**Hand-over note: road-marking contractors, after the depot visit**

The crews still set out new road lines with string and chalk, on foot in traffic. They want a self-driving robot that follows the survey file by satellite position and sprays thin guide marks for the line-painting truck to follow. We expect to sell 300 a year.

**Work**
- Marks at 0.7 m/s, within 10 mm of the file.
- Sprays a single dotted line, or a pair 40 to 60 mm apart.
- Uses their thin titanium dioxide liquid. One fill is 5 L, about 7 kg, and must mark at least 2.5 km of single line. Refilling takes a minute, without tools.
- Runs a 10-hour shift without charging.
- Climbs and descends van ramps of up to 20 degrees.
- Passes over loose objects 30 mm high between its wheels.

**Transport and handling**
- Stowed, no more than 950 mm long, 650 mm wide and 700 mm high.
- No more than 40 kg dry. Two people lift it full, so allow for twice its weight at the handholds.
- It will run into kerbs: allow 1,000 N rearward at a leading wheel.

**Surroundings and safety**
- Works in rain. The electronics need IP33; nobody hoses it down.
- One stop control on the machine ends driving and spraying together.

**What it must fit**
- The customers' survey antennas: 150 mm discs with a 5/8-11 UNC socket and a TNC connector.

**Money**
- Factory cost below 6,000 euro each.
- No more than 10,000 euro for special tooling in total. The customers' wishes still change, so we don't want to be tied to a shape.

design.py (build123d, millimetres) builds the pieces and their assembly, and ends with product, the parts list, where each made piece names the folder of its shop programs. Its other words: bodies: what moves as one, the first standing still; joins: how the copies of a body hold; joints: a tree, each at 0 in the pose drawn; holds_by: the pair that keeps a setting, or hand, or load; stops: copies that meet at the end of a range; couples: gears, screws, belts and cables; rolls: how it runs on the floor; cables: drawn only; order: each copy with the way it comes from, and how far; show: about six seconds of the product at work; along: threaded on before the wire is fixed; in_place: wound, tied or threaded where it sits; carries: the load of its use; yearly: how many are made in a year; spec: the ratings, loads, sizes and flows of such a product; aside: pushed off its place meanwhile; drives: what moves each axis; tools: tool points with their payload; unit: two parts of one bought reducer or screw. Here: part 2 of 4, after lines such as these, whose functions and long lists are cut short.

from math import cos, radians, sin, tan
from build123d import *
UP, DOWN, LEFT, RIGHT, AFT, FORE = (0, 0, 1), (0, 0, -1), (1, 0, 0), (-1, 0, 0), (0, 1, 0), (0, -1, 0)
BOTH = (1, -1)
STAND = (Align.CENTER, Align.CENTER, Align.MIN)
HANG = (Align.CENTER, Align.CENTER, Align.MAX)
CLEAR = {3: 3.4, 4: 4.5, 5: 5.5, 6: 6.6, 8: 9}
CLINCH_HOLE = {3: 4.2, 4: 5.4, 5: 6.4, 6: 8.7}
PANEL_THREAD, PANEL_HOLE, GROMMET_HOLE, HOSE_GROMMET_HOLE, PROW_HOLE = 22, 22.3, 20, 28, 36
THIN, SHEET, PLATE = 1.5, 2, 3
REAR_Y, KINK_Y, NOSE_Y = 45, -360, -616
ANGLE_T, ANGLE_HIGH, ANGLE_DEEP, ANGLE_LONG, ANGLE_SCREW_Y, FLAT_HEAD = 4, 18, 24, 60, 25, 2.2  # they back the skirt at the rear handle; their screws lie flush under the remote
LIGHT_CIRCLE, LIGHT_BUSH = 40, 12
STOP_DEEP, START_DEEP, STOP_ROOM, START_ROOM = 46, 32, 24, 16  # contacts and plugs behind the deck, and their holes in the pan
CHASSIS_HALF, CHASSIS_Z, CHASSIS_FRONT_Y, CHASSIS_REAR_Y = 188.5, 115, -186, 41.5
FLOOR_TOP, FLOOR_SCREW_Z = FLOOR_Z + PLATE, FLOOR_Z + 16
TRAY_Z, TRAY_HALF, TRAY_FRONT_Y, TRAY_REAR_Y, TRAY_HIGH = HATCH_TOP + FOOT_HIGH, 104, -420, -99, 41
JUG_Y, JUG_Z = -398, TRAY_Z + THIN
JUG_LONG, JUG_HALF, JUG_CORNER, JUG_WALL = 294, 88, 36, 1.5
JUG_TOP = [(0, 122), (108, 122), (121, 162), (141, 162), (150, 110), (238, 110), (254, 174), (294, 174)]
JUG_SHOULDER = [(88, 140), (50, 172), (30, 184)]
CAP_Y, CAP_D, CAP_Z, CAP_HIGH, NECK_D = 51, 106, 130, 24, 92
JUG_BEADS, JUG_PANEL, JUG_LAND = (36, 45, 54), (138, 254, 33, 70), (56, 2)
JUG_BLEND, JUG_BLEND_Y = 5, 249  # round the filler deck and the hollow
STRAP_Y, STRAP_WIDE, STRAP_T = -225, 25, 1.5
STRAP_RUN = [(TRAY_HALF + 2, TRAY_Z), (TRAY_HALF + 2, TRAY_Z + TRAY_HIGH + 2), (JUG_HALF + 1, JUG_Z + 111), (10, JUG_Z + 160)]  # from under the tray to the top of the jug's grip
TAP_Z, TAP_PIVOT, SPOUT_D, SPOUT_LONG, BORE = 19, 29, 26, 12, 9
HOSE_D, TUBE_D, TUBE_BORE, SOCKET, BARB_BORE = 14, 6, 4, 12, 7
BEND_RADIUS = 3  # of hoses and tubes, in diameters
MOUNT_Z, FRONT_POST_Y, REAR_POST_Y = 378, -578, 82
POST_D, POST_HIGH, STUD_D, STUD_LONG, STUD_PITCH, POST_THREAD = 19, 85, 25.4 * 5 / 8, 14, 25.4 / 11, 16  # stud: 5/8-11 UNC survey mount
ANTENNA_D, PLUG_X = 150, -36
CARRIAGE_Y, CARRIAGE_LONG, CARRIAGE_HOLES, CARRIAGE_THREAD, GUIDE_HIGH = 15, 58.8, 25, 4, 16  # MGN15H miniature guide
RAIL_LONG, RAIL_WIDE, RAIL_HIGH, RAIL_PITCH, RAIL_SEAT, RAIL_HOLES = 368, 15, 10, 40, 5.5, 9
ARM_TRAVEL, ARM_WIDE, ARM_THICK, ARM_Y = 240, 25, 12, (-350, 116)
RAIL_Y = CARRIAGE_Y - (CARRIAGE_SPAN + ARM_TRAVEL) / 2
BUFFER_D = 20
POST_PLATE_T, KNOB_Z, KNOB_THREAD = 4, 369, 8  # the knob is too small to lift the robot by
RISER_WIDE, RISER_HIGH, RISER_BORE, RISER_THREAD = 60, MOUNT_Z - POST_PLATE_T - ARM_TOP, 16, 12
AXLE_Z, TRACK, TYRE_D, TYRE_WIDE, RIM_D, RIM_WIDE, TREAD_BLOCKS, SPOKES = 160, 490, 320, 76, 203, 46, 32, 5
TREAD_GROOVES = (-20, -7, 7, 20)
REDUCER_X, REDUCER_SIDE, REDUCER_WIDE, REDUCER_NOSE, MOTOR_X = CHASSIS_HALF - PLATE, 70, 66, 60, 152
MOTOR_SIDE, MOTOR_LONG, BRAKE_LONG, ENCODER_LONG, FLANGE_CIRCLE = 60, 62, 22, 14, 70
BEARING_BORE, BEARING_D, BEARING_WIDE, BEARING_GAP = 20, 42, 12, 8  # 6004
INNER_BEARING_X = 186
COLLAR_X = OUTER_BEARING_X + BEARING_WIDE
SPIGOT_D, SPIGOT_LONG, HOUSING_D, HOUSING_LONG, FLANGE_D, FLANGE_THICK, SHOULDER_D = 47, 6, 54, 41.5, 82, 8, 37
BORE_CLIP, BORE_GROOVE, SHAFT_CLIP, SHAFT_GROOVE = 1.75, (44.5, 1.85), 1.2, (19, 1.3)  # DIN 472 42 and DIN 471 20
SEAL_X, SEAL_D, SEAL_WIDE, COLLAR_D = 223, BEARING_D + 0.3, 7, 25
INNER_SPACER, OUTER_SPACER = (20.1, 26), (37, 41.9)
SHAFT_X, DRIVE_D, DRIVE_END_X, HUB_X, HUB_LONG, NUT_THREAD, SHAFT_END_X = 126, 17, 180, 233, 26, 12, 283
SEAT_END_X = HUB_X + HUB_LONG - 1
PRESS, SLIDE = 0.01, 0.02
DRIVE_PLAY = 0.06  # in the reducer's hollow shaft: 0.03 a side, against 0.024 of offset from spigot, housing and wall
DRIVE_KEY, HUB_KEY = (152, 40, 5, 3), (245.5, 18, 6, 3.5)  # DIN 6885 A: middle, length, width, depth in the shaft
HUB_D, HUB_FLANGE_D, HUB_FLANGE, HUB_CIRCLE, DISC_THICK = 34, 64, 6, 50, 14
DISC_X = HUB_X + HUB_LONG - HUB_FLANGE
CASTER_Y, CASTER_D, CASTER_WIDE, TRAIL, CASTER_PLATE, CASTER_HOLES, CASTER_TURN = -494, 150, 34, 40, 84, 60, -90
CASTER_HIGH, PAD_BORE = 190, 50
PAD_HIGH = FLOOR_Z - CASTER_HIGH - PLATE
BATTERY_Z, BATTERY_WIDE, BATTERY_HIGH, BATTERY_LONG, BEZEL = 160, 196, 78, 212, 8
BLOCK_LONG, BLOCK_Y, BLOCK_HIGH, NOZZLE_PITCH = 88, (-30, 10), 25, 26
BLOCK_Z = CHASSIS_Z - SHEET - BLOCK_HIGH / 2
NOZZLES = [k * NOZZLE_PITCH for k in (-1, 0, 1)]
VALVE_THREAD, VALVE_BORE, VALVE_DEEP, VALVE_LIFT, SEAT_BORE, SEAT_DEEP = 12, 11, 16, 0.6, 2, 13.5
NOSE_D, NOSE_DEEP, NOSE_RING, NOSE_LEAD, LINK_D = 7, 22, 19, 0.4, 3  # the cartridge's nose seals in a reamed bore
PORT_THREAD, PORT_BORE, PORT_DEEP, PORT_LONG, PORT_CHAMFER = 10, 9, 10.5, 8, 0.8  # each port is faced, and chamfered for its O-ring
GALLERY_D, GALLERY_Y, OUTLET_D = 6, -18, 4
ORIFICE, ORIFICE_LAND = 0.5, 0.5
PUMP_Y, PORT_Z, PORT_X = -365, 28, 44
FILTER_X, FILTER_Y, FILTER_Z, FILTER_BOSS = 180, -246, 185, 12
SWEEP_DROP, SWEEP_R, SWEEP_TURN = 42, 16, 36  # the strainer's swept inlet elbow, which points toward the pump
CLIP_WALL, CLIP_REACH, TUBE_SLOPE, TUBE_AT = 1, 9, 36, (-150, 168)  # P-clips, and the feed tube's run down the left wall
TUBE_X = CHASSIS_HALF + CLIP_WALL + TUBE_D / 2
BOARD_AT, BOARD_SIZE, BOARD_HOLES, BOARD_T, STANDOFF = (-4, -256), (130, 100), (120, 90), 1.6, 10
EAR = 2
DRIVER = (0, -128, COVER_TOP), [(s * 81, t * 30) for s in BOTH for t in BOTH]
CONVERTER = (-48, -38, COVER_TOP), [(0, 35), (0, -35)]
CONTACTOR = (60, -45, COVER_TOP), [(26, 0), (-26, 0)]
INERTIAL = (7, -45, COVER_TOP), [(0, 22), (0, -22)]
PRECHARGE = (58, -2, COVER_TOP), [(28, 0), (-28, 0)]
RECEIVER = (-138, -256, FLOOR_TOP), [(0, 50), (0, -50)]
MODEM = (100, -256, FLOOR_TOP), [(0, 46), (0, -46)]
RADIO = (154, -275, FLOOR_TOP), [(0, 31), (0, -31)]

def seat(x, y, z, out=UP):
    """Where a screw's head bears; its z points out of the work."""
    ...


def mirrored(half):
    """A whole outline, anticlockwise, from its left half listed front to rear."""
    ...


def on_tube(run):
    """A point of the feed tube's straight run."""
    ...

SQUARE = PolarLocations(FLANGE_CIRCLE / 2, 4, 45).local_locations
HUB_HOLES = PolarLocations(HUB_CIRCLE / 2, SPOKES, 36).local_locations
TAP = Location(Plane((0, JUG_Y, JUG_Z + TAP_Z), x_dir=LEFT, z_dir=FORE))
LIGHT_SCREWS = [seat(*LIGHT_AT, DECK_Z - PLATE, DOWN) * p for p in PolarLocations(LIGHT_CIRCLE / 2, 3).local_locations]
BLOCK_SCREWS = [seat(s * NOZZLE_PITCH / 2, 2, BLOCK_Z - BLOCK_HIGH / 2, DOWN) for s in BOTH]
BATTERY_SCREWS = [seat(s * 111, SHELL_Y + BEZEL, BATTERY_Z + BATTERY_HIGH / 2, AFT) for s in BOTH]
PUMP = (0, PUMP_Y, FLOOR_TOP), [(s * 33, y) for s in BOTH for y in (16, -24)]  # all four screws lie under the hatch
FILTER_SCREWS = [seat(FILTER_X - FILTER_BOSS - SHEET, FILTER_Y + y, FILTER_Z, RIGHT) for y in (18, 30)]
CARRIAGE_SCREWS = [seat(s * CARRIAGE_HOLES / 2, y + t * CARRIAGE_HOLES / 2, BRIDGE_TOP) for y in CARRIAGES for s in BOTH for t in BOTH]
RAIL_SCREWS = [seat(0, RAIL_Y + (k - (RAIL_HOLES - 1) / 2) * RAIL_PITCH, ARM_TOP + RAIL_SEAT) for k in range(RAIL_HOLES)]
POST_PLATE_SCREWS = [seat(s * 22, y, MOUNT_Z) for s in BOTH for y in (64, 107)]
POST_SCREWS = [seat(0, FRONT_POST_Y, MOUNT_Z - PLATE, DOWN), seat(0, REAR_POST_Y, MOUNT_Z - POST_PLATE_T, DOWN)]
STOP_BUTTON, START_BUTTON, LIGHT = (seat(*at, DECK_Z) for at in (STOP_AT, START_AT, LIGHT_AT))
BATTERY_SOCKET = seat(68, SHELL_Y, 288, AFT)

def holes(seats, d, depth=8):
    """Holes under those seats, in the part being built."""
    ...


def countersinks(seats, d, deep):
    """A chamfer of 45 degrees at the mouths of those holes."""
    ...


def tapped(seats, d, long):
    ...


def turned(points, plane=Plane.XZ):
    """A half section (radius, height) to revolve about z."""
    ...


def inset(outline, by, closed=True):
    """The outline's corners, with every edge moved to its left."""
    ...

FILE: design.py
def make_post_plate():
    with BuildPart() as plate:
        with BuildSketch(Plane.XY.offset(MOUNT_Z - POST_PLATE_T)) as outline:
            with Locations((0, REAR_Y)):
                Rectangle(RISER_WIDE, ARM_Y[1] - REAR_Y, align=(Align.CENTER, Align.MIN))
            fillet(outline.vertices(), 3)
        extrude(amount=POST_PLATE_T)
        holes(POST_PLATE_SCREWS, CLEAR[4])
        holes(POST_SCREWS[1:], CLEAR[8])
    return plate.part


def groove(d, z, wide):
    """An outside groove of that root diameter, in the part being built."""
    revolve(turned([(d / 2, z), (d, z), (d, z + wide), (d / 2, z + wide)]), Axis.Z, mode=Mode.SUBTRACT)


STUD_RELIEF, STUD_LEAD = (12.6, 4), 1.6


def make_antenna_post():
    r, stud, top = POST_D / 2, STUD_D / 2, POST_HIGH + STUD_LONG
    with BuildPart() as post:
        revolve(turned([(0, 0), (r - 0.5, 0), (r, 0.5), (r, POST_HIGH), (stud, POST_HIGH), (stud, top - STUD_LEAD), (stud - STUD_LEAD, top), (0, top)]), Axis.Z)
        groove(STUD_RELIEF[0], POST_HIGH, STUD_RELIEF[1])
        tapped([seat(0, 0, 0, DOWN)], 8, POST_THREAD)
    return post.part


# ---- Axle; each piece lies along z, which points out of the robot


def housing_outline():
    """Radius and height of the spigot side, the outer side and the bore. Origin: the face that bears on the chassis wall."""
    bore, spigot, rim, neck = BEARING_D / 2, (SPIGOT_D - SLIDE) / 2, FLANGE_D / 2, HOUSING_D / 2
    shoulder = INNER_BEARING_X - CHASSIS_HALF
    return ([(spigot - 0.5, -SPIGOT_LONG), (spigot, 0.5 - SPIGOT_LONG), (spigot, 0), (rim, 0)],
            [(rim, FLANGE_THICK - 1), (rim - 1, FLANGE_THICK), (neck, FLANGE_THICK), (neck, HOUSING_LONG - 1), (neck - 1, HOUSING_LONG)],
            [(bore + 0.5, HOUSING_LONG), (bore, HOUSING_LONG - 1), (bore, shoulder), (SHOULDER_D / 2, shoulder), (SHOULDER_D / 2, -SPIGOT_LONG)])


def make_bearing_housing():
    with BuildPart() as housing:
        revolve(turned([point for side in housing_outline() for point in side]), Axis.Z)
        with Locations((0, 0, COLLAR_X - CHASSIS_HALF)):
            Cylinder(BORE_GROOVE[0] / 2, BORE_GROOVE[1], align=STAND, mode=Mode.SUBTRACT)
        holes([Pos(0, 0, FLANGE_THICK) * p for p in SQUARE], CLEAR[6], FLANGE_THICK)
    return housing.part


THREAD_RELIEF = (9.4, 4)  # the wheel nut is tightened to 30 N m
SHAFT_SEATS = [(DRIVE_D - DRIVE_PLAY, SHAFT_X, DRIVE_END_X), (BEARING_BORE + PRESS, DRIVE_END_X, COLLAR_X), (COLLAR_D, COLLAR_X, HUB_X), (BEARING_BORE - SLIDE, HUB_X, SEAT_END_X)]


def shaft_outline(stock=0):
    """Radius and place of its inner and its outer half, with stock on the ground seats. Origin: the robot's middle."""
    drive, journal, collar, hub = (d / 2 for d, _, _ in SHAFT_SEATS)
    return ([(drive - 1, SHAFT_X), (drive + stock, SHAFT_X + 1 + stock), (drive + stock, DRIVE_END_X), (journal - 0.5, DRIVE_END_X), (journal + stock, DRIVE_END_X + 1 + 2 * stock),
             (journal + stock, COLLAR_X), (collar + stock, COLLAR_X)],
            [(collar + stock, HUB_X - 1 - 2 * stock), (collar - 0.5, HUB_X), (hub + stock, HUB_X), (hub + stock, SEAT_END_X - 0.5 - stock), (hub - 0.5, SEAT_END_X),
             (NUT_THREAD / 2, SEAT_END_X), (NUT_THREAD / 2, SHAFT_END_X - 1.2), (NUT_THREAD / 2 - 1.2, SHAFT_END_X)])


def make_half_shaft():
    inner, outer = shaft_outline()
    with BuildPart() as shaft:
        revolve(turned([(0, SHAFT_X), *inner, *outer, (0, SHAFT_END_X)]), Axis.Z)
        groove(SHAFT_GROOVE[0], INNER_BEARING_X - SHAFT_GROOVE[1], SHAFT_GROOVE[1])
        groove(THREAD_RELIEF[0], SEAT_END_X, THREAD_RELIEF[1])
        for d, (middle, long, wide, deep) in ((DRIVE_D, DRIVE_KEY), (BEARING_BORE, HUB_KEY)):
            with BuildSketch(Plane((d / 2 - deep, 0, middle), x_dir=UP, z_dir=LEFT)):
                SlotOverall(long, wide)
            extrude(amount=wide, mode=Mode.SUBTRACT)
    return shaft.part


def ring(bore, d, high):
    with BuildPart() as tube:
        Cylinder(d / 2, high, align=STAND)
        Cylinder(bore / 2, high, align=STAND, mode=Mode.SUBTRACT)
    return tube.part


SPACER_EDGE = 0.3


def spacer(bore, d):
    with BuildPart() as sleeve:
        add(ring(bore, d, BEARING_GAP))
        chamfer(sleeve.edges().filter_by(GeomType.CIRCLE).group_by(Axis.Z)[-1], SPACER_EDGE)
    return sleeve.part


def make_inner_spacer():
    return spacer(*INNER_SPACER)


def make_outer_spacer():
    return spacer(*OUTER_SPACER)


HUB_KEYWAY, HUB_BOSS = 12.8, HUB_D - 0.1


def make_wheel_hub():
    bore, boss, neck = BEARING_BORE / 2, HUB_BOSS / 2, HUB_LONG - HUB_FLANGE
    with BuildPart() as hub:
        revolve(turned([(bore + 0.5, 0), (boss - 1, 0), (boss, 1), (boss, neck), (HUB_FLANGE_D / 2, neck), (HUB_FLANGE_D / 2, HUB_LONG - 1),
                        (HUB_FLANGE_D / 2 - 1, HUB_LONG), (bore, HUB_LONG), (bore, 0.5)]), Axis.Z)
        Box(HUB_KEYWAY, HUB_KEY[2], HUB_LONG, align=(Align.MIN, Align.CENTER, Align.MIN), mode=Mode.SUBTRACT)
        holes([Pos(0, 0, HUB_LONG) * p for p in HUB_HOLES], CLEAR[6], HUB_FLANGE)
    return hub.part


def make_caster_pad():
    """It lies between the caster beam and the front floor, and takes the squeeze of the caster's bolts."""
    with BuildPart() as pad:
        with BuildSketch():
            Rectangle(CASTER_PLATE, CASTER_PLATE)
            Circle(PAD_BORE / 2, mode=Mode.SUBTRACT)
            with GridLocations(CASTER_HOLES, CASTER_HOLES, 2, 2):
                Circle(CLEAR[8] / 2, mode=Mode.SUBTRACT)
        extrude(amount=PAD_HIGH)
    return pad.part


# ---- Spray manifold and controller board

OUTLET_DEEP = BLOCK_HIGH / 2 + 2
BLOCK_ENDS = [seat(s * BLOCK_LONG / 2, GALLERY_Y, 0, (s, 0, 0)) for s in BOTH]


def make_manifold():
    """Origin: where the middle valve's axis meets its nozzle's. One gallery runs from the inlet through the three valve chambers to the flush cock."""
    valves = [seat(x, BLOCK_Y[0], 0, FORE) for x in NOZZLES]
    outlets = [seat(x, 0, -BLOCK_HIGH / 2, DOWN) for x in NOZZLES]
    with BuildPart() as block:
        with Locations((0, BLOCK_Y[0], 0)):
            Box(BLOCK_LONG, BLOCK_Y[1] - BLOCK_Y[0], BLOCK_HIGH, align=(Align.CENTER, Align.MIN, Align.CENTER))
        holes(valves, VALVE_BORE, VALVE_DEEP)
        holes(valves, VALVE_THREAD, PORT_LONG + 1)
        countersinks(valves, VALVE_THREAD, PORT_CHAMFER)
        holes(valves, NOSE_D, NOSE_DEEP)
        holes(valves, NOSE_D - 0.2, NOSE_DEEP + 0.6)
        countersinks([valve * Pos(0, 0, -VALVE_DEEP) for valve in valves], NOSE_D, NOSE_LEAD)
        holes(valves, LINK_D, -BLOCK_Y[0])
        holes(outlets + BLOCK_ENDS, PORT_BORE, PORT_DEEP)
        holes(outlets + BLOCK_ENDS, PORT_THREAD, PORT_LONG + 1)
        countersinks(outlets + BLOCK_ENDS, PORT_THREAD, PORT_CHAMFER)
        holes(outlets, OUTLET_D, OUTLET_DEEP)
        holes(BLOCK_ENDS[:1], GALLERY_D, BLOCK_LONG)
        holes([Pos(0, 0, -BLOCK_Z) * s for s in BLOCK_SCREWS], CLEAR[4], BLOCK_HIGH)
    return block.part


def make_controller_board():
    with BuildPart() as board:
        with BuildSketch():
            Rectangle(*BOARD_SIZE)
            with GridLocations(*BOARD_HOLES, 2, 2):
                Circle(1.6, mode=Mode.SUBTRACT)
        extrude(amount=BOARD_T)
    return board.part


# ---- Bought: wheels and caster


def make_tyre():
    """12 1/2 x 3 inch, with five ribs of staggered blocks."""
    r, half, bead, lip = TYRE_D / 2, TYRE_WIDE / 2, RIM_D / 2, RIM_WIDE / 2
    crown = lambda z, sunk=0: (r - sunk - z * z / 110, z)
    with BuildPart() as tyre:
        with BuildSketch(Plane.XZ):
            for wall, mode in ((0, Mode.ADD), (5, Mode.SUBTRACT)):
                with BuildLine():
                    shoulder, flange_top = crown(30 - wall / 2, wall * 1.3), (bead + 10, lip - wall)
                    ThreePointArc((shoulder[0], -shoulder[1]), crown(0, wall * 1.3), shoulder)
                    for s in BOTH:
                        ThreePointArc((shoulder[0], s * shoulder[1]), (r - 26, s * (half - wall)), (flange_top[0], s * flange_top[1]))
                    Polyline(flange_top, (bead, flange_top[1]), (bead, -flange_top[1]), (flange_top[0], -flange_top[1]))
                make_face(mode=mode)
        revolve(axis=Axis.Z)
        revolve([turned([crown(z - 1.2, 2.5), crown(z - 1.2, -2), crown(z + 1.2, -2), crown(z + 1.2, 2.5)]).face() for z in TREAD_GROOVES], Axis.Z, mode=Mode.SUBTRACT)
        ribs = zip((-half, *TREAD_GROOVES), (*TREAD_GROOVES, half))
        sipes = [turned([crown(a + 0.2, 2), crown(a + 0.2, -3), crown(b - 0.2, -3), crown(b - 0.2, 2)]).face() for a, b in ribs]
        revolve([sipe.rotate(Axis.Z, (i + k % 2 / 2) * 360 / TREAD_BLOCKS) for k, sipe in enumerate(sipes) for i in range(TREAD_BLOCKS)], Axis.Z, 1, mode=Mode.SUBTRACT)
    return tyre.part


def make_rim():
    """Five forked spokes. Origin: the middle of the tyre."""
    bead, lip, face = RIM_D / 2, RIM_WIDE / 2, DISC_X - TRACK / 2
    with BuildPart() as rim:
        half = [(bead, lip), (bead + 10, lip), (bead + 10, lip + 3), (bead - 1, lip + 3), (bead - 4, lip - 6)]
        revolve(turned(half + [(r, -z) for r, z in reversed(half)]), Axis.Z)
        with BuildSketch(Plane.XY.offset(face - DISC_THICK)):
            Circle(HUB_FLANGE_D / 2 + 3)
            for s in BOTH:
                with PolarLocations(64, SPOKES, s * 9):
                    Rectangle(70, 7, rotation=s * 7)
            Circle(HUB_D / 2, mode=Mode.SUBTRACT)
        extrude(amount=DISC_THICK)
        holes([Pos(0, 0, face) * p for p in HUB_HOLES], 6, DISC_THICK)
        with Locations(Location((0, 0, 0), (0, 0, 36)) * Location((bead - 3, 0, 4), (0, -60, 0))):
            Cylinder(4, 26, align=STAND)
    return rim.part


def make_caster_plate():
    with BuildPart() as plate:
        with BuildSketch():
            RectangleRounded(CASTER_PLATE, CASTER_PLATE, 8)
            with GridLocations(CASTER_HOLES, CASTER_HOLES, 2, 2):
                Circle(CLEAR[8] / 2, mode=Mode.SUBTRACT)
        extrude(amount=-4)
        revolve(turned([(0, -4), (31, -4), (31, -12), (9.95, -12), (9.95, -20.2), (22, -20.2), (22, -25), (0, -25)]), Axis.Z)
    return plate.part


def make_caster_fork():
    drop, gap = CASTER_HIGH - CASTER_D / 2, CASTER_WIDE / 2 + 6
    with BuildPart() as fork:
        revolve(turned([(10, -12.1), (32, -12.1), (32, -20.1), (10, -20.1)]), Axis.Z)
        with BuildSketch(Plane.YZ.offset(gap), Plane.YZ.offset(-gap - 3)) as cheek:
            Polygon((-18, -18), (-18, -34), (TRAIL - 11, -drop - 13), (TRAIL + 15, -drop - 13), (TRAIL + 15, -drop + 30), (18, -18), align=None)
            fillet(cheek.vertices().group_by(Axis.Y)[0], 10)
        extrude(amount=3, dir=LEFT)
        with Locations(Location((0, TRAIL, -drop), (0, 90, 0))):
            Cylinder(6, 2 * gap + 6)
        with BuildSketch(Plane.YZ.offset(gap + 3), Plane.YZ.offset(-gap - 10)):
            with Locations((TRAIL, -drop)):
                RegularPolygon(9, 6)
        extrude(amount=7)
    return fork.part


def make_caster_wheel():
    half = [(6.05, CASTER_WIDE / 2 + 5.8), (11, CASTER_WIDE / 2 + 5.8), (11, 16), (22, 16), (25, 5), (50, 5), (53, 16), (58, 16)]
    with BuildPart() as wheel:
        revolve(turned(half + [(r, -z) for r, z in reversed(half)]), Axis.Z)
    return wheel.part


def make_caster_tyre():
    with BuildPart() as tyre:
        Cylinder(CASTER_D / 2, CASTER_WIDE)
        fillet(tyre.edges().filter_by(GeomType.CIRCLE), 9)
        Cylinder(58, CASTER_WIDE, mode=Mode.SUBTRACT)
        for z in (-7, -1, 5):
            groove(CASTER_D - 3, z, 2)
    return tyre.part


# ---- Bought: drive

MOTOR_LINE = MOTOR_X - REDUCER_X
PINION_SCREW = seat(0, 12, 12, AFT)


def make_reducer_case():
    """Origin: the middle of its output face; the input flange faces +x."""
    inlet = Plane((REDUCER_NOSE, 0, MOTOR_LINE), x_dir=UP, z_dir=LEFT)
    with BuildPart() as case:
        with BuildSketch():
            RectangleRounded(REDUCER_SIDE, REDUCER_SIDE, 8)
        extrude(amount=-REDUCER_WIDE)
        with BuildSketch(inlet):
            RectangleRounded(MOTOR_SIDE, MOTOR_SIDE, 4)
        extrude(amount=-26)
        revolve(turned([(0, 0), (SPIGOT_D / 2, 0), (SPIGOT_D / 2, -4), (14.05, -4), (14.05, -16), (31.5, -16), (31.5, -54), (14.05, -54), (14.05, -REDUCER_WIDE), (0, -REDUCER_WIDE)]),
                Axis.Z, mode=Mode.SUBTRACT)
        holes([inlet.location], 50, 3.5)
        holes([inlet.location], 25, 32)
        holes([seat(REDUCER_NOSE - PINION_SCREW.position.Z, MOTOR_SIDE / 2, MOTOR_LINE, AFT)], 7, MOTOR_SIDE)
        holes(SQUARE, 6, 14)
        holes([inlet.location * p for p in SQUARE], 5, 14)
    return case.part


def make_reducer_output():
    """Hollow shaft with its crown wheel, whose teeth are not drawn"""
    with BuildPart() as output:
        revolve(turned([(DRIVE_D / 2, -6), (14, -6), (14, -16.1), (18, -16.1), (18, -19), (14, -19), (14, -43), (30, -43), (30, -51), (18, -51), (18, -53.9),
                        (14, -53.9), (14, -REDUCER_WIDE + 1), (DRIVE_D / 2, -REDUCER_WIDE + 1)]), Axis.Z)
        Box(DRIVE_D / 2 + 2.3, DRIVE_KEY[2], REDUCER_WIDE, align=(Align.MIN, Align.CENTER, Align.MAX), mode=Mode.SUBTRACT)
    return output.part


def make_reducer_pinion():
    """Origin: the motor's flange face."""
    with BuildPart() as pinion:
        revolve(turned([(7, 5), (12, 5), (12, 28), (9, 28), (9, 32), (7, 42), (0, 42), (0, 26), (7, 26)]), Axis.Z)
        Box(9.3, 5, 26, align=(Align.MIN, Align.CENTER, Align.MIN), mode=Mode.SUBTRACT)
        holes([PINION_SCREW], 4, 6)
    return pinion.part


def make_motor_stator():
    """60 frame: 50 pilot, four holes on a 70 circle."""
    with BuildPart() as stator:
        with BuildSketch():
            RectangleRounded(MOTOR_SIDE, MOTOR_SIDE, 4)
        extrude(amount=-MOTOR_LONG)
        Cylinder(24.98, 3, align=STAND)
        holes([Pos(0, 0, -8) * p for p in SQUARE], 12, MOTOR_LONG)
        holes(SQUARE, CLEAR[5])
        revolve(turned([(0, 3), (7.05, 3), (7.05, -10), (15.5, -10), (15.5, -54), (6.05, -54), (6.05, -MOTOR_LONG), (0, -MOTOR_LONG)]), Axis.Z, mode=Mode.SUBTRACT)
        with Locations((0, MOTOR_SIDE / 2, -40)):
            Box(20, 16, 18)
    return stator.part


def make_motor_rotor():
    """Keyed 14 shaft, magnets, brake disc and encoder disc."""
    brake, encoder = -MOTOR_LONG - 8, -MOTOR_LONG - BRAKE_LONG - 4
    with BuildPart() as rotor:
        revolve(turned([(0, 25), (7, 25), (7, -10.1), (15, -10.1), (15, -53.9), (6, -53.9), (6, brake), (21, brake), (21, brake - 3), (4, brake - 3),
                        (4, encoder), (16, encoder), (16, encoder - 1.5), (0, encoder - 1.5)]), Axis.Z)
        with Locations((0, 0, 15)):
            Box(9, 5, 16, align=(Align.MIN, Align.CENTER, Align.CENTER))
    return rotor.part


def motor_cap(long, room):
    with BuildPart() as cap:
        Cylinder(28, long, align=HANG)
        revolve(turned(room), Axis.Z, mode=Mode.SUBTRACT)
        with Locations((0, 28, -long / 2)):
            Box(14, 12, 10)
    return cap.part


def make_motor_brake():
    return motor_cap(BRAKE_LONG, [(0, 0), (7, 0), (7, -7.7), (22, -7.7), (22, -11.3), (5, -11.3), (5, -BRAKE_LONG), (0, -BRAKE_LONG)])


def make_motor_encoder():
    return motor_cap(ENCODER_LONG, [(0, 0), (20, 0), (20, -10), (0, -10)])


def make_bearing_inner():
    return ring(BEARING_BORE, 27, BEARING_WIDE)


def make_bearing_outer():
    with BuildPart() as outer:
        revolve(turned([(13.55, 0.3), (18, 0.3), (18, 0), (BEARING_D / 2, 0), (BEARING_D / 2, BEARING_WIDE), (18, BEARING_WIDE),
                        (18, BEARING_WIDE - 0.3), (13.55, BEARING_WIDE - 0.3)]), Axis.Z)
    return outer.part


def circlip(bore, d, thick):
    with BuildPart() as clip:
        revolve(turned([(bore / 2, 0), (d / 2, 0), (d / 2, thick), (bore / 2, thick)]), Axis.Z, 335)
    return clip.part


def make_shaft_circlip():
    return circlip(SHAFT_GROOVE[0], 24.2, SHAFT_CLIP)


def make_bore_circlip():
    return circlip(37, BORE_GROOVE[0], BORE_CLIP)


def make_lip_seal():
    with BuildPart() as seal:
        revolve(turned([(SEAL_D / 2, 0), (SEAL_D / 2, SEAL_WIDE), (14, SEAL_WIDE), (COLLAR_D / 2 - 0.3, 2), (14.5, 1.5), (15.5, SEAL_WIDE - 2),
                        (19, SEAL_WIDE - 2), (19, 0)]), Axis.Z)
    return seal.part


def key(d, size):
    middle, long, wide, deep = size
    with BuildPart() as bar:
        with BuildSketch(Plane((d / 2 - deep, 0, 0), x_dir=UP, z_dir=LEFT)):
            SlotOverall(long, wide)
        extrude(amount=wide)
    return bar.part


def make_drive_key():
    return key(DRIVE_D, DRIVE_KEY)


def make_hub_key():
    return key(BEARING_BORE, HUB_KEY)


# ---- Bought: jug, tap and spray parts


def sharp_edges(part):
    normals = {}
    for face in part.faces():
        for edge in face.edges():
            normals.setdefault(edge, []).append(face.normal_at(edge @ 0.5))
    return [edge for edge, sides in normals.items() if sides[0].get_angle(sides[-1]) > 3]


def jug_body(wall):
    """The jug's outside, or its inside if that is a wall smaller."""
    side = inset([(0, 0), (JUG_LONG, 0), *JUG_TOP[::-1]], wall)
    front = inset(mirrored([(JUG_HALF, 0), *JUG_SHOULDER]), wall)
    with BuildPart() as body:
        with BuildSketch(Plane.XY):
            with Locations((0, JUG_LONG / 2)):
                RectangleRounded(2 * (JUG_HALF - wall), JUG_LONG - 2 * wall, JUG_CORNER - wall)
        extrude(amount=JUG_SHOULDER[-1][1])
        with BuildSketch(Plane.YZ) as profile:
            Polygon(*side, align=None)
            corners = profile.vertices().sort_by(Axis.X)
            ends, creases = corners[:2] + corners[-2:], corners[2:-2]
            fillet(ends, 16 - wall)
            fillet([v for v in profile.vertices() if any(v.distance_to(c) < 0.01 for c in creases)], 6)
        extrude(amount=JUG_HALF + 1, both=True, mode=Mode.INTERSECT)
        with BuildSketch(Plane.XZ) as section:
            Polygon(*front, align=None)
            fillet(section.vertices(), 14 - wall)
        extrude(amount=-JUG_LONG, mode=Mode.INTERSECT)
        fillet([edge for edge in sharp_edges(body.part) if (edge @ 0.5).Z > JUG_PANEL[3] and (edge @ 0.5).Y < JUG_BLEND_Y], JUG_BLEND - wall)
    return body.part


def make_jug():
    """Blow-moulded, with a grip over the hollow in its top, three stiffening beads that end at a panel on each side, a filler neck and a spout."""
    grip_from, grip_to = JUG_TOP[3][0] - 2, JUG_TOP[6][0] + 4
    with BuildPart() as jug:
        add(jug_body(0))
        for z in JUG_BEADS:
            with BuildSketch(Plane.XY.offset(z)):
                with Locations((0, JUG_LONG / 2)):
                    RectangleRounded(2 * JUG_HALF + 3, JUG_LONG + 3, JUG_CORNER + 1.5)
            extrude(amount=4)
        with BuildSketch(Plane.YZ):
            with Locations((JUG_PANEL[0], JUG_PANEL[2])):
                RectangleRounded(JUG_PANEL[1] - JUG_PANEL[0], JUG_PANEL[3] - JUG_PANEL[2], 8, align=Align.MIN)
        extrude(amount=JUG_HALF + 2, both=True)
        with Locations((0, (grip_from + grip_to) / 2, JUG_TOP[4][1] - 1)):
            Box(JUG_LAND[0], grip_to - grip_from, JUG_LAND[1] + 1, align=STAND)
        with BuildSketch(Plane.XZ.offset(-grip_from)):
            with Locations((0, 149)):
                RectangleRounded(24, 22, 7)
        extrude(amount=grip_from - grip_to)
        with Locations((0, CAP_Y, 100)):
            Cylinder(NECK_D / 2, CAP_Z + CAP_HIGH - 103, align=STAND)
        with Locations(seat(0, 8, TAP_Z, FORE)):
            Cylinder(SPOUT_D / 2, 8 + SPOUT_LONG, align=STAND)
        add(jug_body(JUG_WALL), mode=Mode.SUBTRACT)
        holes([seat(0, CAP_Y, CAP_Z + CAP_HIGH)], NECK_D - 8, 56)
        holes([seat(0, -SPOUT_LONG, TAP_Z, FORE)], 16, 24)
    return jug.part


def make_jug_strap():
    """Webbing round tray and jug, with its buckle at the right side of the tray."""
    outline = mirrored(STRAP_RUN)
    with BuildPart() as strap:
        with BuildSketch(Plane.XZ.offset(-STRAP_Y)):
            Polygon(*inset(outline, -STRAP_T), align=None)
            Polygon(*outline, align=None, mode=Mode.SUBTRACT)
        extrude(amount=STRAP_WIDE / 2, both=True)
        with Locations((-STRAP_RUN[0][0] - 4, STRAP_Y, TRAY_Z + 22)):
            Box(8, STRAP_WIDE + 7, 28)
    return strap.part


VENT_AT, STUD_AT = (14, -27), (-20, 5)


def make_filler_cap():
    with BuildPart() as cap:
        Cylinder(CAP_D / 2, CAP_HIGH, align=STAND)
        fillet(cap.edges().sort_by(Axis.Z)[-1], 4)
        with PolarLocations(CAP_D / 2 + 2.5, 24):
            Cylinder(4, CAP_HIGH - 6, align=STAND, mode=Mode.SUBTRACT)
        holes([seat(0, 0, CAP_HIGH)], CAP_D - 22, 0.8)
        holes([seat(0, 0, 0, DOWN)], NECK_D, CAP_HIGH - 3)
        holes([seat(*VENT_AT, CAP_HIGH), seat(*STUD_AT, CAP_HIGH)], 8)
    return cap.part


def make_vent_plug():
    """Two buttons on a strap, one with a pull tab; the pierced one lets air into the jug."""
    with BuildPart() as plug:
        with BuildSketch():
            with Locations(VENT_AT, STUD_AT):
                Circle(10)
            with BuildLine():
                Line(VENT_AT, STUD_AT)
            trace(line_width=7)
            with Locations(Vector(STUD_AT) + (Vector(STUD_AT) - Vector(VENT_AT)).normalized() * 10):
                Circle(4)
        extrude(amount=2.5)
        with Locations(VENT_AT, STUD_AT):
            Cylinder(4.1, 5, align=HANG)
            Cylinder(6, 4.5, align=STAND)
        holes([seat(*VENT_AT, 4.5)], 8, 2)
        holes([seat(*VENT_AT, 4.5)], 2, 10)
    return plug.part


TAP_LONG, PLUG_D = 56, 16


def make_tap_body():
    """Origin: the root of the jug's spout; z runs with the flow and y is up."""
    with BuildPart() as tap:
        revolve(turned([(SPOUT_D / 2, 1), (18, 1), (18, 14), (12, 17), (12, TAP_LONG), (8, TAP_LONG), (8, TAP_LONG + SOCKET), (BORE / 2, TAP_LONG + SOCKET),
                        (BORE / 2, SPOUT_LONG), (SPOUT_D / 2, SPOUT_LONG)]), Axis.Z)
        with Locations(seat(0, -12, TAP_PIVOT, AFT)):
            Cylinder(12, 38, align=STAND)
        holes([seat(0, 26, TAP_PIVOT, AFT)], PLUG_D, 36)
        holes([seat(0, 0, TAP_LONG)], BORE, TAP_LONG)
    return tap.part


def make_tap_lever():
    """Origin: where its cross bore meets its axis."""
    with BuildPart() as lever:
        revolve(turned([(0, -10), (PLUG_D / 2, -10), (PLUG_D / 2, 26.2), (13, 26.2), (13, 50), (0, 50)]), Axis.Z)
        with BuildSketch(Plane.XY.offset(49)) as paddle:
            Polygon(*mirrored([(8, -40), (13, -4), (11, 20)]), align=None)
            fillet(paddle.vertices(), 4)
        extrude(amount=7)
        fillet(lever.edges().group_by(Axis.Z)[-1], 2)
        with Locations((0, 0, 56)):
            Cylinder(7, 1, align=STAND)
        holes([seat(0, 10, 0, AFT)], BORE - 1, 20)
    return lever.part


COUPLING_LONG = 50


def barb():
    """A 10 mm hose tail, standing on z = 0."""
    with BuildPart() as tail:
        revolve(turned([(BARB_BORE / 2, 0), (4.6, 0), (4.6, 4), (5.2, 4), (4.6, 8), (5.2, 8), (4.4, SOCKET), (BARB_BORE / 2, SOCKET)]), Axis.Z)
    return tail.part


def make_hose_clip():
    """A band of 0.6 mm strip with a pinched ear."""
    with BuildPart() as clip:
        with BuildSketch(Plane.XY.offset(3)):
            for band, mode in ((0.6, Mode.ADD), (0, Mode.SUBTRACT)):
                Circle(HOSE_D / 2 - 0.2 + band, mode=mode)
                Rectangle(HOSE_D / 2 + 2.5 + band, 3 + 2 * band, align=(Align.MIN, Align.CENTER), mode=mode)
        extrude(amount=6)
    return clip.part


def p_clip(d):
    """Origin: on the wall, under its screw."""
    with BuildPart() as clip:
        with BuildSketch(Plane.XZ):
            with Locations((CLIP_REACH, 0)):
                Rectangle(CLIP_REACH + 5, 2 * CLIP_WALL, align=(Align.MAX, Align.MIN))
            with Locations((CLIP_REACH, d / 2 + CLIP_WALL)):
                Circle(d / 2 + CLIP_WALL)
                Circle(d / 2, mode=Mode.SUBTRACT)
        extrude(amount=5, both=True)
        holes([seat(0, 0, 2 * CLIP_WALL)], CLEAR[4])
    return clip.part


def make_coupling_body():
    with BuildPart() as body:
        revolve(turned([(8, 0), (19, 0), (19, 6), (16, 6), (16, 23), (19, 23), (19, 29), (11, 29), (11, 36), (16, 36), (16, COUPLING_LONG - 3), (13, COUPLING_LONG),
                        (BARB_BORE / 2, COUPLING_LONG), (BARB_BORE / 2, SOCKET + 8), (6, SOCKET + 5), (6, SOCKET + 1), (8, SOCKET + 1)]), Axis.Z)
        with Locations((0, 0, COUPLING_LONG)):
            add(barb())
    return body.part


def make_tap_strainer():
    """It is pushed into the coupling's socket and keeps skins and grit from the pump."""
    with BuildPart() as disc:
        with BuildSketch():
            Circle(8.05)
            Circle(1.2, mode=Mode.SUBTRACT)
            with PolarLocations(3.1, 6):
                Circle(1.2, mode=Mode.SUBTRACT)
        extrude(amount=1)
    return disc.part


def make_coupling_sleeve():
    with BuildPart() as sleeve:
        revolve(turned([(16, 6), (20, 6), (20, 23), (16, 23)]), Axis.Z)
        with Locations((22, 0, 14.5)):
            Box(8, 12, 17)
    return sleeve.part


def hose(d, bore, *points):
    """Straight runs from fitting to fitting; no bend is tighter than the hose bears."""
    with BuildPart() as pipe:
        with BuildLine():
            FilletPolyline(*points, radius=BEND_RADIUS * d)
        with BuildSketch(Plane(points[0], z_dir=Vector(points[1]) - Vector(points[0]))):
            Circle(d / 2)
            Circle(bore / 2, mode=Mode.SUBTRACT)
        sweep()
    return pipe.part


FILTER_OUT, ELBOW, FILTER_CAP = (TUBE_X - FILTER_X, 42), 16, 14
INLET_X, PUMP_PORT_Z = BLOCK_LONG / 2 + 18, FLOOR_TOP + PORT_Z
FILTER, ELBOW_PORT = Location((FILTER_X, FILTER_Y, FILTER_Z)), seat(0, 0, -14, DOWN)
SWEEP_WAY = Vector(-sin(radians(SWEEP_TURN)), -cos(radians(SWEEP_TURN)))
SWEEP_CORNER = Vector(0, 0, -SWEEP_DROP)
SWEEP_TAIL = seat(*(SWEEP_CORNER + SWEEP_WAY * (SWEEP_R + 4)), SWEEP_WAY)
BARBS = [TAP * Pos(0, 0, TAP_LONG + COUPLING_LONG), *(seat(s * (PORT_X - SOCKET), PUMP_Y, PUMP_PORT_Z, (s, 0, 0)) for s in (-1, 1)), FILTER * SWEEP_TAIL]


def make_suction_hose():
    return hose(HOSE_D, BORE, BARBS[0].position, (0, -546, JUG_Z + TAP_Z), (72, -613, 411), (64, -574, 272), (-96, -440, 258), (-96, PUMP_Y, PUMP_PORT_Z), BARBS[1].position)


def make_pressure_hose():
    tail = BARBS[3].position
    under = tail + SWEEP_WAY * ((PUMP_Y - tail.Y) / SWEEP_WAY.Y)
    return hose(HOSE_D, BORE, BARBS[2].position, (under.X, PUMP_Y, PUMP_PORT_Z), under, tail)


def make_feed_tube():
    y, slope = FILTER_Y + FILTER_OUT[1] + ELBOW, sin(radians(TUBE_SLOPE))
    return hose(TUBE_D, TUBE_BORE, (TUBE_X, y - 9, FILTER_Z), on_tube((TUBE_AT[1] - FILTER_Z) / slope), on_tube((TUBE_AT[1] - BLOCK_Z) / slope), (TUBE_X, GALLERY_Y, BLOCK_Z),
                (INLET_X - SOCKET, GALLERY_Y, BLOCK_Z))


def ears(size, unit):
    """The foot plate of a boxed unit."""
    with BuildSketch() as plate:
        RectangleRounded(*size, 3)
        with Locations(*unit[1]):
            Circle(CLEAR[4] / 2, mode=Mode.SUBTRACT)
    return plate.sketch


def make_pump():
    """Origin: on the floor under its two hose tails."""
    with BuildPart() as pump:
        extrude(ears((78, 168), PUMP), amount=EAR)
        split(bisect_by=Plane.XZ.offset(-22))
        with BuildSketch(Plane.XZ.offset(-18)):
            with Locations((0, PORT_Z - 2)):
                RectangleRounded(52, 2 * PORT_Z - 4, 8)
        extrude(amount=42)
        with Locations(seat(0, -24, 22, FORE)):
            Cylinder(21, 60, align=STAND)
        with Locations(seat(0, 0, PORT_Z, LEFT)):
            Cylinder(10, 2 * (PORT_X - SOCKET))
            Cylinder(BARB_BORE / 2, 2 * PORT_X, mode=Mode.SUBTRACT)
        with Locations(*(seat(s * (PORT_X - SOCKET), 0, PORT_Z, (s, 0, 0)) for s in BOTH)):
            add(barb())
    return pump.part


def make_filter():
    """Origin: where its inlet meets the strainer, which lies along y and comes out forward when the cap is unscrewed."""
    side, outlet = seat(*FILTER_OUT, 0, LEFT), seat(FILTER_OUT[0], FILTER_OUT[1] + ELBOW, 0, AFT)
    with BuildPart() as strainer:
        with Locations(seat(0, -9, 0, AFT)):
            Cylinder(9, 59, align=STAND)
        with BuildSketch(Plane.XZ.offset(-11)):
            RegularPolygon(FILTER_BOSS, 6, major_radius=False, rotation=30)
        extrude(amount=-26)
        Cylinder(8, 14, align=HANG)
        with Locations(seat(0, -9, 0, FORE)):
            Cylinder(FILTER_CAP / 2, 6, align=STAND)
        with Locations(outlet):
            Cylinder(6, ELBOW + 4, align=HANG)
        holes([seat(0, 45, 0, AFT)], BARB_BORE + 1, 60)
        holes([seat(0, 0, 0)], BARB_BORE, 14)
        holes([ELBOW_PORT], PORT_THREAD, PORT_LONG)
        holes([outlet], TUBE_D, 9)
        holes([outlet], TUBE_BORE, ELBOW + 2.5)
        holes([side], TUBE_BORE - 0.5, FILTER_OUT[0])
        holes([Pos(SHEET - FILTER_X, -FILTER_Y, -FILTER_Z) * s for s in FILTER_SCREWS], 4, 7.5)
    return strainer.part


def make_filter_cap():
    """Origin: the strainer's front end."""
    with BuildPart() as cap:
        Cylinder(10, 10, align=STAND)
        with PolarLocations(10.5, 12):
            Cylinder(1.2, 10, align=STAND, mode=Mode.SUBTRACT)
        holes([seat(0, 0, 0, DOWN)], FILTER_CAP, 7)
    return cap.part


def make_filter_elbow():
    """Origin: that of the strainer."""
    with BuildPart() as elbow:
        with BuildLine():
            FilletPolyline(ELBOW_PORT.position, SWEEP_CORNER, SWEEP_TAIL.position, radius=SWEEP_R)
        with BuildSketch(Plane(ELBOW_PORT.position)):
            Circle(HOSE_D / 2)
            Circle(BARB_BORE / 2, mode=Mode.SUBTRACT)
        sweep()
        with Locations(ELBOW_PORT.position):
            add(ring(BARB_BORE + 0.5, PORT_THREAD, PORT_LONG))
        with Locations(SWEEP_TAIL):
            add(barb())
    return elbow.part


def hexagon(flats, z, high):
    with BuildSketch(Plane.XY.offset(z)) as nut:
        RegularPolygon(flats / 2, 6, major_radius=False)
    extrude(nut.sketch, amount=high)

def make_inlet_fitting():
    with BuildPart() as fitting:
        hexagon(14, 0, 8)
        revolve(turned([(0, -PORT_LONG), (PORT_THREAD / 2, -PORT_LONG), (PORT_THREAD / 2, 0), (6, 0), (6, 18), (0, 18)]), Axis.Z)
        holes([seat(0, 0, 18)], TUBE_D, SOCKET)
        holes([seat(0, 0, 18)], TUBE_BORE, 18 + PORT_LONG)
    return fitting.part


def make_flush_cock():
    """Its knurled head is opened by hand to let air and rinsing water through the gallery; drawn shut, in one piece"""
    with BuildPart() as cock:
        hexagon(14, 0, 16)
        revolve(turned([(0, -PORT_LONG), (PORT_THREAD / 2, -PORT_LONG), (PORT_THREAD / 2, 0), (3, 0), (3, 20), (8, 20), (8, 27), (0, 27)]), Axis.Z)
        with Locations(seat(0, 0, 10, LEFT)):
            Cylinder(4, 18, align=STAND)
        holes([seat(18, 0, 10, LEFT)], GALLERY_D - 1, 19)
        holes([seat(0, 0, -PORT_LONG, DOWN)], GALLERY_D - 1, PORT_LONG + 5)
    return cock.part


NOZZLE_LONG = 34


def make_nozzle():
    with BuildPart() as nozzle:
        hexagon(14, 0, 7)
        hexagon(17, 18, 9)
        revolve(turned([(0, -PORT_LONG), (PORT_THREAD / 2, -PORT_LONG), (PORT_THREAD / 2, 0), (6, 0), (6, 27), (2.5, NOZZLE_LONG), (0, NOZZLE_LONG)]), Axis.Z)
        throat = NOZZLE_LONG - ORIFICE_LAND
        revolve(turned([(0, -PORT_LONG), (OUTLET_D / 2, -PORT_LONG), (OUTLET_D / 2, throat - 3), (ORIFICE / 2, throat), (ORIFICE / 2, NOZZLE_LONG), (0, NOZZLE_LONG)]), Axis.Z, mode=Mode.SUBTRACT)
    return nozzle.part


def make_valve_coil():
    """The cartridge with its coil. The liquid enters its cage from the side and leaves through the raised seat in its nose."""
    nose, end, cage = (NOSE_D - 0.06) / 2, 0.5 - NOSE_DEEP, 0.2 - VALVE_DEEP
    with BuildPart() as coil:
        hexagon(17, 0, 5)
        revolve(turned([(0, end), (nose - 0.5, end), (nose, end + 0.5), (nose, cage), (4.5, cage), (4.5, -PORT_LONG), (VALVE_THREAD / 2, -PORT_LONG), (VALVE_THREAD / 2, 0),
                        (7, 0), (7, 5), (11, 5), (11, 31), (5, 31), (5, 35), (0, 35)]), Axis.Z)
        groove(NOSE_D - 2.4, -NOSE_RING - 1, 2)
        revolve(turned([(0, end), (SEAT_BORE / 2, end), (SEAT_BORE / 2, -SEAT_DEEP), (1.3, -SEAT_DEEP), (2, -SEAT_DEEP - 1), (3.7, -SEAT_DEEP - 1), (3.7, -9), (3.05, -9),
                        (3.05, 16 + VALVE_LIFT), (0, 16 + VALVE_LIFT)]), Axis.Z, mode=Mode.SUBTRACT)
        holes([seat(5, 0, -12, LEFT), seat(0, 5, -12, AFT)], 3, 10)
    return coil.part


VALVE_TIP = (4.5, 2)


def make_valve_plunger():
    with BuildPart() as plunger:
        with Locations((0, 0, -SEAT_DEEP)):
            Cylinder(3, SEAT_DEEP + 16, align=STAND)
        holes([seat(0, 0, -SEAT_DEEP, DOWN)], *VALVE_TIP)
    return plunger.part


def make_valve_tip():
    """The soft disc in the plunger's end, which closes on the seat."""
    with BuildPart() as tip:
        with Locations((0, 0, -SEAT_DEEP)):
            Cylinder(VALVE_TIP[0] / 2, VALVE_TIP[1], align=STAND)
    return tip.part


def make_valve_ring():
    """O-ring 4.5 x 1.5, squeezed 20% round the nose."""
    with BuildPart() as seal:
        Torus(3, 0.75)
    return seal.part


# ---- Bought: guide, antennas, light and buttons


def make_guide_rail():
    with BuildPart() as rail:
        half = [(RAIL_WIDE / 2, 0), (RAIL_WIDE / 2, 5.5), (RAIL_WIDE / 2 - 1.5, 7), (RAIL_WIDE / 2, 8.5), (RAIL_WIDE / 2, RAIL_HIGH)]
        extrude(turned(mirrored(half)), amount=RAIL_LONG / 2, both=True)
        tops = [seat(0, s.position.Y - RAIL_Y, RAIL_HIGH) for s in RAIL_SCREWS]
        holes(tops, 3.5, RAIL_HIGH)
        holes(tops, 6, RAIL_HIGH - RAIL_SEAT)
    return rail.part


def make_guide_carriage():
    """Origin: under the middle of the rail."""
    gap = RAIL_WIDE / 2 + 0.05
    with BuildPart() as carriage:
        half = [(gap, RAIL_HIGH + 0.05), (gap, 8.45), (gap - 1.45, 7), (gap, 5.55), (gap, 4), (16, 4), (16, GUIDE_HIGH)]
        extrude(turned(mirrored(half)), amount=CARRIAGE_LONG / 2, both=True)
        holes([seat(s.position.X, s.position.Y - CARRIAGE_Y, GUIDE_HIGH) for s in CARRIAGE_SCREWS[:4]], 3, CARRIAGE_THREAD)
    return carriage.part


def make_arm_buffer():
    with BuildPart() as buffer:
        Cylinder(BUFFER_D / 2, 14, align=STAND)
        Cylinder(2.5, 10, align=HANG)
    return buffer.part


def make_slide_knob():
    return panel_part(5, KNOB_THREAD, [(5, 0), (5, 6), (10, 9), (10, 16), (7, 19), (0, 19)])


def make_antenna_base():
    r = ANTENNA_D / 2 - 2
    with BuildPart() as base:
        revolve(turned([(0, 0), (15, 0), (17, 9), (30, 14), (r - 8, 31), (r, 37), (0, 37)]), Axis.Z)
        with Locations((PLUG_X, 0, 12)):
            Cylinder(6, 12, align=STAND)
        holes([seat(0, 0, 0, DOWN)], STUD_D, STUD_LONG + 2)
    return base.part


def make_antenna_plug():
    """TNC; origin: where its lead leaves."""
    with BuildPart() as plug:
        revolve(turned([(0, 0), (3.5, 0), (3.5, 5), (6.5, 6), (7.5, 7), (7.5, 16), (0, 16)]), Axis.Z)
    return plug.part


def make_antenna_radome():
    r = ANTENNA_D / 2
    with BuildPart() as radome:
        with BuildSketch(Plane.XZ) as crown:
            with BuildLine():
                Polyline((0, 58), (0, 37), (r, 37), (r, 47))
                TangentArc((0, 58), (r, 47), tangent=(1, 0))
            make_face()
            fillet(crown.vertices().group_by(Axis.X)[-1].sort_by(Axis.Y)[-1], 9)
        revolve(axis=Axis.Z)
    return radome.part


MAGNET = (24, 3)


def make_whip_magnet():
    with BuildPart() as magnet:
        Cylinder(MAGNET[0] / 2, MAGNET[1], align=STAND)
    return magnet.part


def make_whip():
    """A magnetic foot, two loading coils and a tip."""
    with BuildPart() as whip:
        rod = [(r, z + dz) for z in (82, 178) for r, dz in ((1, 0), *((3.8 - k % 2, 2 + 1.5 * k) for k in range(9)), (1, 16))]
        revolve(turned([(0, MAGNET[1]), (MAGNET[0] / 2, MAGNET[1]), (MAGNET[0] / 2, 0), (15, 0), (15, 5), (12, 10), (7, 13.5), (3.5, 15), (2.5, 34), (1, 36), *rod, (1, 242), (2, 242), (2, 254), (0, 254)]), Axis.Z)
    return whip.part


LENS_D, LENS_HIGH, LENS_RING, LENS_RIB, LENS_Z, TIE_ROD = 56, 42, 4, 6, 158, 6
LENS_TOP = LENS_Z + 3 * LENS_HIGH + 2 * LENS_RING
LIGHT_INSERTS = [LIGHT.inverse() * s * Pos(0, 0, -PLATE) for s in LIGHT_SCREWS]


def make_light_base():
    """Foot, pole, buzzer housing, and the rod on which the cap draws the tiers together."""
    r = LENS_D / 2
    with BuildPart() as base:
        revolve(turned([(0, -8), (LIGHT_BUSH / 2, -8), (LIGHT_BUSH / 2, 0), (25, 0), (25, 7), (17, 12), (17, 70), (11, 74), (11, 100), (20, 102), (r, 108),
                        (r, LENS_Z), (TIE_ROD / 2, LENS_Z), (TIE_ROD / 2, LENS_TOP + 7), (0, LENS_TOP + 7)]), Axis.Z)
        holes(LIGHT_INSERTS, 4, 6)
    return base.part


def make_light_lens():
    with BuildPart() as lens:
        add(ring(TIE_ROD + 0.2, LENS_D, LENS_HIGH))
        for k in range(1, LENS_HIGH // LENS_RIB):
            groove(LENS_D - 0.6, k * LENS_RIB - 0.4, 0.8)
    return lens.part


def make_light_ring():
    return ring(TIE_ROD + 0.2, LENS_D, LENS_RING)


def make_light_cap():
    with BuildPart() as cap:
        Cylinder(LENS_D / 2, 11, align=STAND)
        fillet(cap.edges().sort_by(Axis.Z)[-1], 2)
        holes([seat(0, 0, 0, DOWN)], TIE_ROD, 9)
    return cap.part


def panel_part(thread, deep, head, block=None):
    """A threaded barrel behind the panel, and a head (radius, height) before it. block: diameter and depth of the contacts with their plug."""
    with BuildPart() as part:
        revolve(turned([(0, -deep), (thread / 2, -deep), (thread / 2, 0), *head]), Axis.Z)
        if block:
            Cylinder(block[0] / 2, block[1], align=HANG)
    return part.part


LEGEND_T = 0.6


def make_stop_button():
    return panel_part(PANEL_THREAD, 17, [(13.5, 0), (13.5, 2), (11, 4), (9.5, 4), (9.5, 8), (7, 9.5), (0, 10)], (19, STOP_DEEP))


def make_stop_legend():
    return ring(PANEL_HOLE, 60, LEGEND_T)


def make_start_button():
    return panel_part(12, 15, [(7.5, 0), (7.5, 1), (6, 2), (4.5, 2), (4.5, 3), (0, 3)], (10, START_DEEP))


def make_main_switch():
    return panel_part(PANEL_THREAD, 34, [(14, 0), (14, 4), (10, 6), (10, 14), (0, 14)])


def make_fuse_holder():
    return panel_part(PANEL_THREAD, 44, [(14, 0), (14, 3), (11, 3), (11, 14), (0, 14)])


def make_socket():
    return panel_part(PANEL_THREAD, 20, [(14, 0), (14, 3), (11, 3), (11, 11), (0, 11)])


def panel_nut(thread, flats):
    with BuildPart() as nut:
        hexagon(flats, 0, 3)
        holes([seat(0, 0, 3)], thread)
    return nut.part


def make_panel_nut():
    return panel_nut(PANEL_THREAD, 25)


def make_start_nut():
    return panel_nut(12, 14)


def grommet(t, hole=GROMMET_HOLE):
    r = hole / 2
    with BuildPart() as eye:
        revolve(turned([(r - 2.5, 2), (r + 1.5, 2), (r + 2, 0), (r, 0), (r, -t), (r + 1, -t), (r, -t - 2), (r - 2.5, -t - 2)]), Axis.Z)
    return eye.part


# ---- Bought: battery and electronics


def make_battery():
    """Origin: the middle of its bezel's back, on the rear wall."""
    with BuildPart() as pack:
        with BuildSketch(Plane.XZ):
            RectangleRounded(BATTERY_WIDE, BATTERY_HIGH, 5)
        extrude(amount=BATTERY_LONG)
        with BuildSketch(Plane.XZ):
            RectangleRounded(BATTERY_WIDE + 44, BATTERY_HIGH + 12, 10)
            with Locations(*((s.position.X, 0) for s in BATTERY_SCREWS)):
                Circle(CLEAR[5] / 2, mode=Mode.SUBTRACT)
        extrude(amount=-BEZEL)
        with BuildSketch():
            with Locations((0, BEZEL)):
                RectangleRounded(76, 44, 10)
                RectangleRounded(60, 30, 4, mode=Mode.SUBTRACT)
        extrude(amount=7, both=True)
        with Locations(seat(BATTERY_SOCKET.position.X + 14, BEZEL, 24, AFT)):
            Cylinder(8, 8, align=STAND)
    return pack.part


def boxed(unit, plate, size, plugs, fins=0):
    """A case on its foot plate, with cooling fins and keyed sockets (x, y, long, wide) on top."""
    with BuildPart() as case:
        extrude(ears(plate, unit), amount=EAR)
        with BuildSketch():
            RectangleRounded(*size[:2], 3)
        extrude(amount=size[2])
        with Locations((0, 0, size[2])):
            if fins:
                with GridLocations(6, 0, fins, 1):
                    Box(2, size[1] * 0.5, 7, align=STAND)
            for x, y, long, wide in plugs:
                with Locations((x, y)):
                    Box(long, wide, 7, align=STAND)
    return case.part


def make_motor_driver():
    plugs = [*((s * 66, y, 10, 20) for s in BOTH for y in (-28, 0, 28)), (20, 36, 24, 10), (0, -36, 20, 10)]
    return boxed(DRIVER, (174, 90), (150, 90, 26), plugs, fins=17)


def make_converter():
    return boxed(CONVERTER, (70, 82), (70, 58, 20), [(20, 22, 18, 9), (-20, -22, 18, 9)], fins=10)


def make_contactor():
    return boxed(CONTACTOR, (64, 40), (40, 40, 30), [(-10, 10, 10, 10), (-10, -10, 10, 10), (12, 0, 8, 14)])


def make_inertial_unit():
    return boxed(INERTIAL, (32, 56), (32, 32, 14), [(0, -8, 14, 8)])


def make_precharge_unit():
    return boxed(PRECHARGE, (68, 28), (44, 28, 14), [(-14, 0, 12, 16), (14, 0, 8, 12)])


def make_receiver():
    return boxed(RECEIVER, (68, 112), (68, 88, 24), [(20, -34, 10, 10), (20, 34, 10, 10), (24, 0, 9, 18)])


def make_modem():
    return boxed(MODEM, (50, 104), (50, 80, 22), [(12, 30, 8, 8), (-16, 0, 9, 16)])


def make_radio():
    return boxed(RADIO, (34, 74), (34, 50, 14), [(6, 17, 8, 8), (-8, -12, 8, 14)])


# ---- Bought: the hand remote, which lies loose on the deck

REMOTE_HIGH, STICKS, SCREEN, STRAP_EYE = 44, [(-14, s * 44) for s in BOTH], (-34, 4), (43, 83, 18)


def make_remote():
    with BuildPart() as remote:
        with BuildSketch() as outline:
            Polygon((-54, -62), (-30, -72), (52, -70), (52, -46), (36, -28), (36, 28), (52, 46), (52, 70), (-30, 72), (-54, 62), align=None)
            fillet(outline.vertices(), 12)
        extrude(amount=REMOTE_HIGH)
        fillet(remote.edges().group_by(Axis.Z)[-1], 6)
        chamfer(remote.edges().group_by(Axis.Z)[0], 8)
        holes([seat(*at, REMOTE_HIGH) for at in STICKS], 38, 5)
        with Locations(*((*at, REMOTE_HIGH - 5) for at in STICKS)):
            Cylinder(9, 4, align=STAND)
        with Locations((14, -20, REMOTE_HIGH), (14, 22, REMOTE_HIGH), (-8, -14, REMOTE_HIGH)):
            Box(6, 10, 2, align=STAND)
        with BuildSketch(Plane.XY.offset(STRAP_EYE[2] - 1.5)):
            with Locations(STRAP_EYE[:2]):
                RectangleRounded(18, 32, 4)
                RectangleRounded(12, 26, 2, mode=Mode.SUBTRACT)
        extrude(amount=3)
    return remote.part


def make_remote_stick():
    return panel_part(3.6, 14, [(4, 0), (4, 7), (3, 8), (0, 8)])


def make_remote_screen():
    with BuildPart() as screen:
        Box(24, 36, 1, align=STAND)
    return screen.part


def make_remote_button():
    with BuildPart() as button:
        with BuildSketch():
            SlotOverall(22, 13, rotation=90)
        extrude(amount=2)
    return button.part


def make_remote_strap():
    """25 mm webbing that hangs from the remote, over the left tyre and down its outer side; each row: a point, and the way its face looks."""
    run = [((143.4, -13, 340), UP), ((165, -10, 336), UP), ((192, -3, 334), UP), ((218, 3, 329), UP), ((246, 6, 326), UP), ((277, 10, 319), (1, 0, 2)), ((293, 22, 276), LEFT),
           ((291, 45, 205), LEFT), ((290, 72, 140), LEFT), ((291, 108, 110), LEFT), ((290, 136, 136), LEFT), ((290, 138, 200), (5, 1, 0)), ((276, 120, 270), (2, 1, 1)),
           ((230, 93, 311), (1, 1, 3)), ((186, 77, 333), (1, 0, 3)), ((148, 72, 348), (1, 0, 3))]
    points = [Vector(p) for p, _ in run]
    with BuildPart() as strap:
        for k, (p, face) in enumerate(run):
            along = (points[min(k + 1, len(run) - 1)] - points[max(k - 1, 0)]).normalized()
            with BuildSketch(Plane(p, x_dir=along.cross(Vector(face)), z_dir=along)):
                Rectangle(25, 1.5)
        loft()
    return strap.part


# ---- Bought: fasteners


def cap_screw(d, long):
    """ISO 4762"""
    with BuildPart() as screw:
        Cylinder({3: 5.5, 4: 7, 5: 8.5, 6: 10}[d] / 2, d, align=STAND)
        Cylinder(d / 2, long, align=HANG)
        with BuildSketch(Plane.XY.offset(d)):
            RegularPolygon({3: 2.5, 4: 3, 5: 4, 6: 5}[d] / 2, 6, major_radius=False)
        extrude(amount=-d / 2, mode=Mode.SUBTRACT)
    return screw.part


def button_screw(d, long):
    """ISO 7380"""
    r, high = {3: 5.7, 4: 7.6, 5: 9.5, 6: 10.5, 8: 14}[d] / 2, 0.55 * d
    with BuildPart() as screw:
        revolve(turned([(0, -long), (d / 2, -long), (d / 2, 0), (r, 0), (r, 0.15 * high), (0.8 * r, 0.6 * high), (0.45 * r, high), (0, high)]), Axis.Z)
        with BuildSketch(Plane.XY.offset(high)):
            RegularPolygon(0.3 * d, 6, major_radius=False)
        extrude(amount=-0.6 * high, mode=Mode.SUBTRACT)
    return screw.part


def flat_screw(d, long):
    """ISO 10642"""
    top = CLEAR[d] / 2 + FLAT_HEAD
    with BuildPart() as screw:
        revolve(turned([(0, -long), (d / 2, -long), (d / 2, d / 2 - top), (top, 0), (0, 0)]), Axis.Z)
        with BuildSketch():
            RegularPolygon(0.3 * d, 6, major_radius=False)
        extrude(amount=-1.5, mode=Mode.SUBTRACT)
    return screw.part


def set_screw(d, long):
    """ISO 4026"""
    with BuildPart() as screw:
        Cylinder(d / 2, long, align=HANG)
    return screw.part


def lock_nut(d):
    """ISO 7040"""
    flats, body, high = {5: (8, 4.7, 6.2), 8: (13, 6.8, 9.2), 12: (18, 10.8, 14.4)}[d]
    with BuildPart() as nut:
        hexagon(flats, 0, body)
        Cylinder(0.46 * flats, high, align=STAND)
        holes([seat(0, 0, high)], d, high)
    return nut.part


def clinch_nut(d):
    outside, high = {4: (7.9, 2), 5: (8.7, 2), 6: (11, 4)}[d]
    with BuildPart() as nut:
        revolve(turned([(d / 2, -0.9), (CLINCH_HOLE[d] / 2, -0.9), (CLINCH_HOLE[d] / 2, 0), (outside / 2, 0), (outside / 2, high), (d / 2, high)]), Axis.Z)
    return nut.part


THUMB_LONG, CLAMP_LONG = 16, 20


def thumb_screw(long):
    """DIN 464 M5"""
    return panel_part(5, long, [(5, 0), (5, 7.5), (10, 7.5), (10, 11.5), (0, 11.5)])
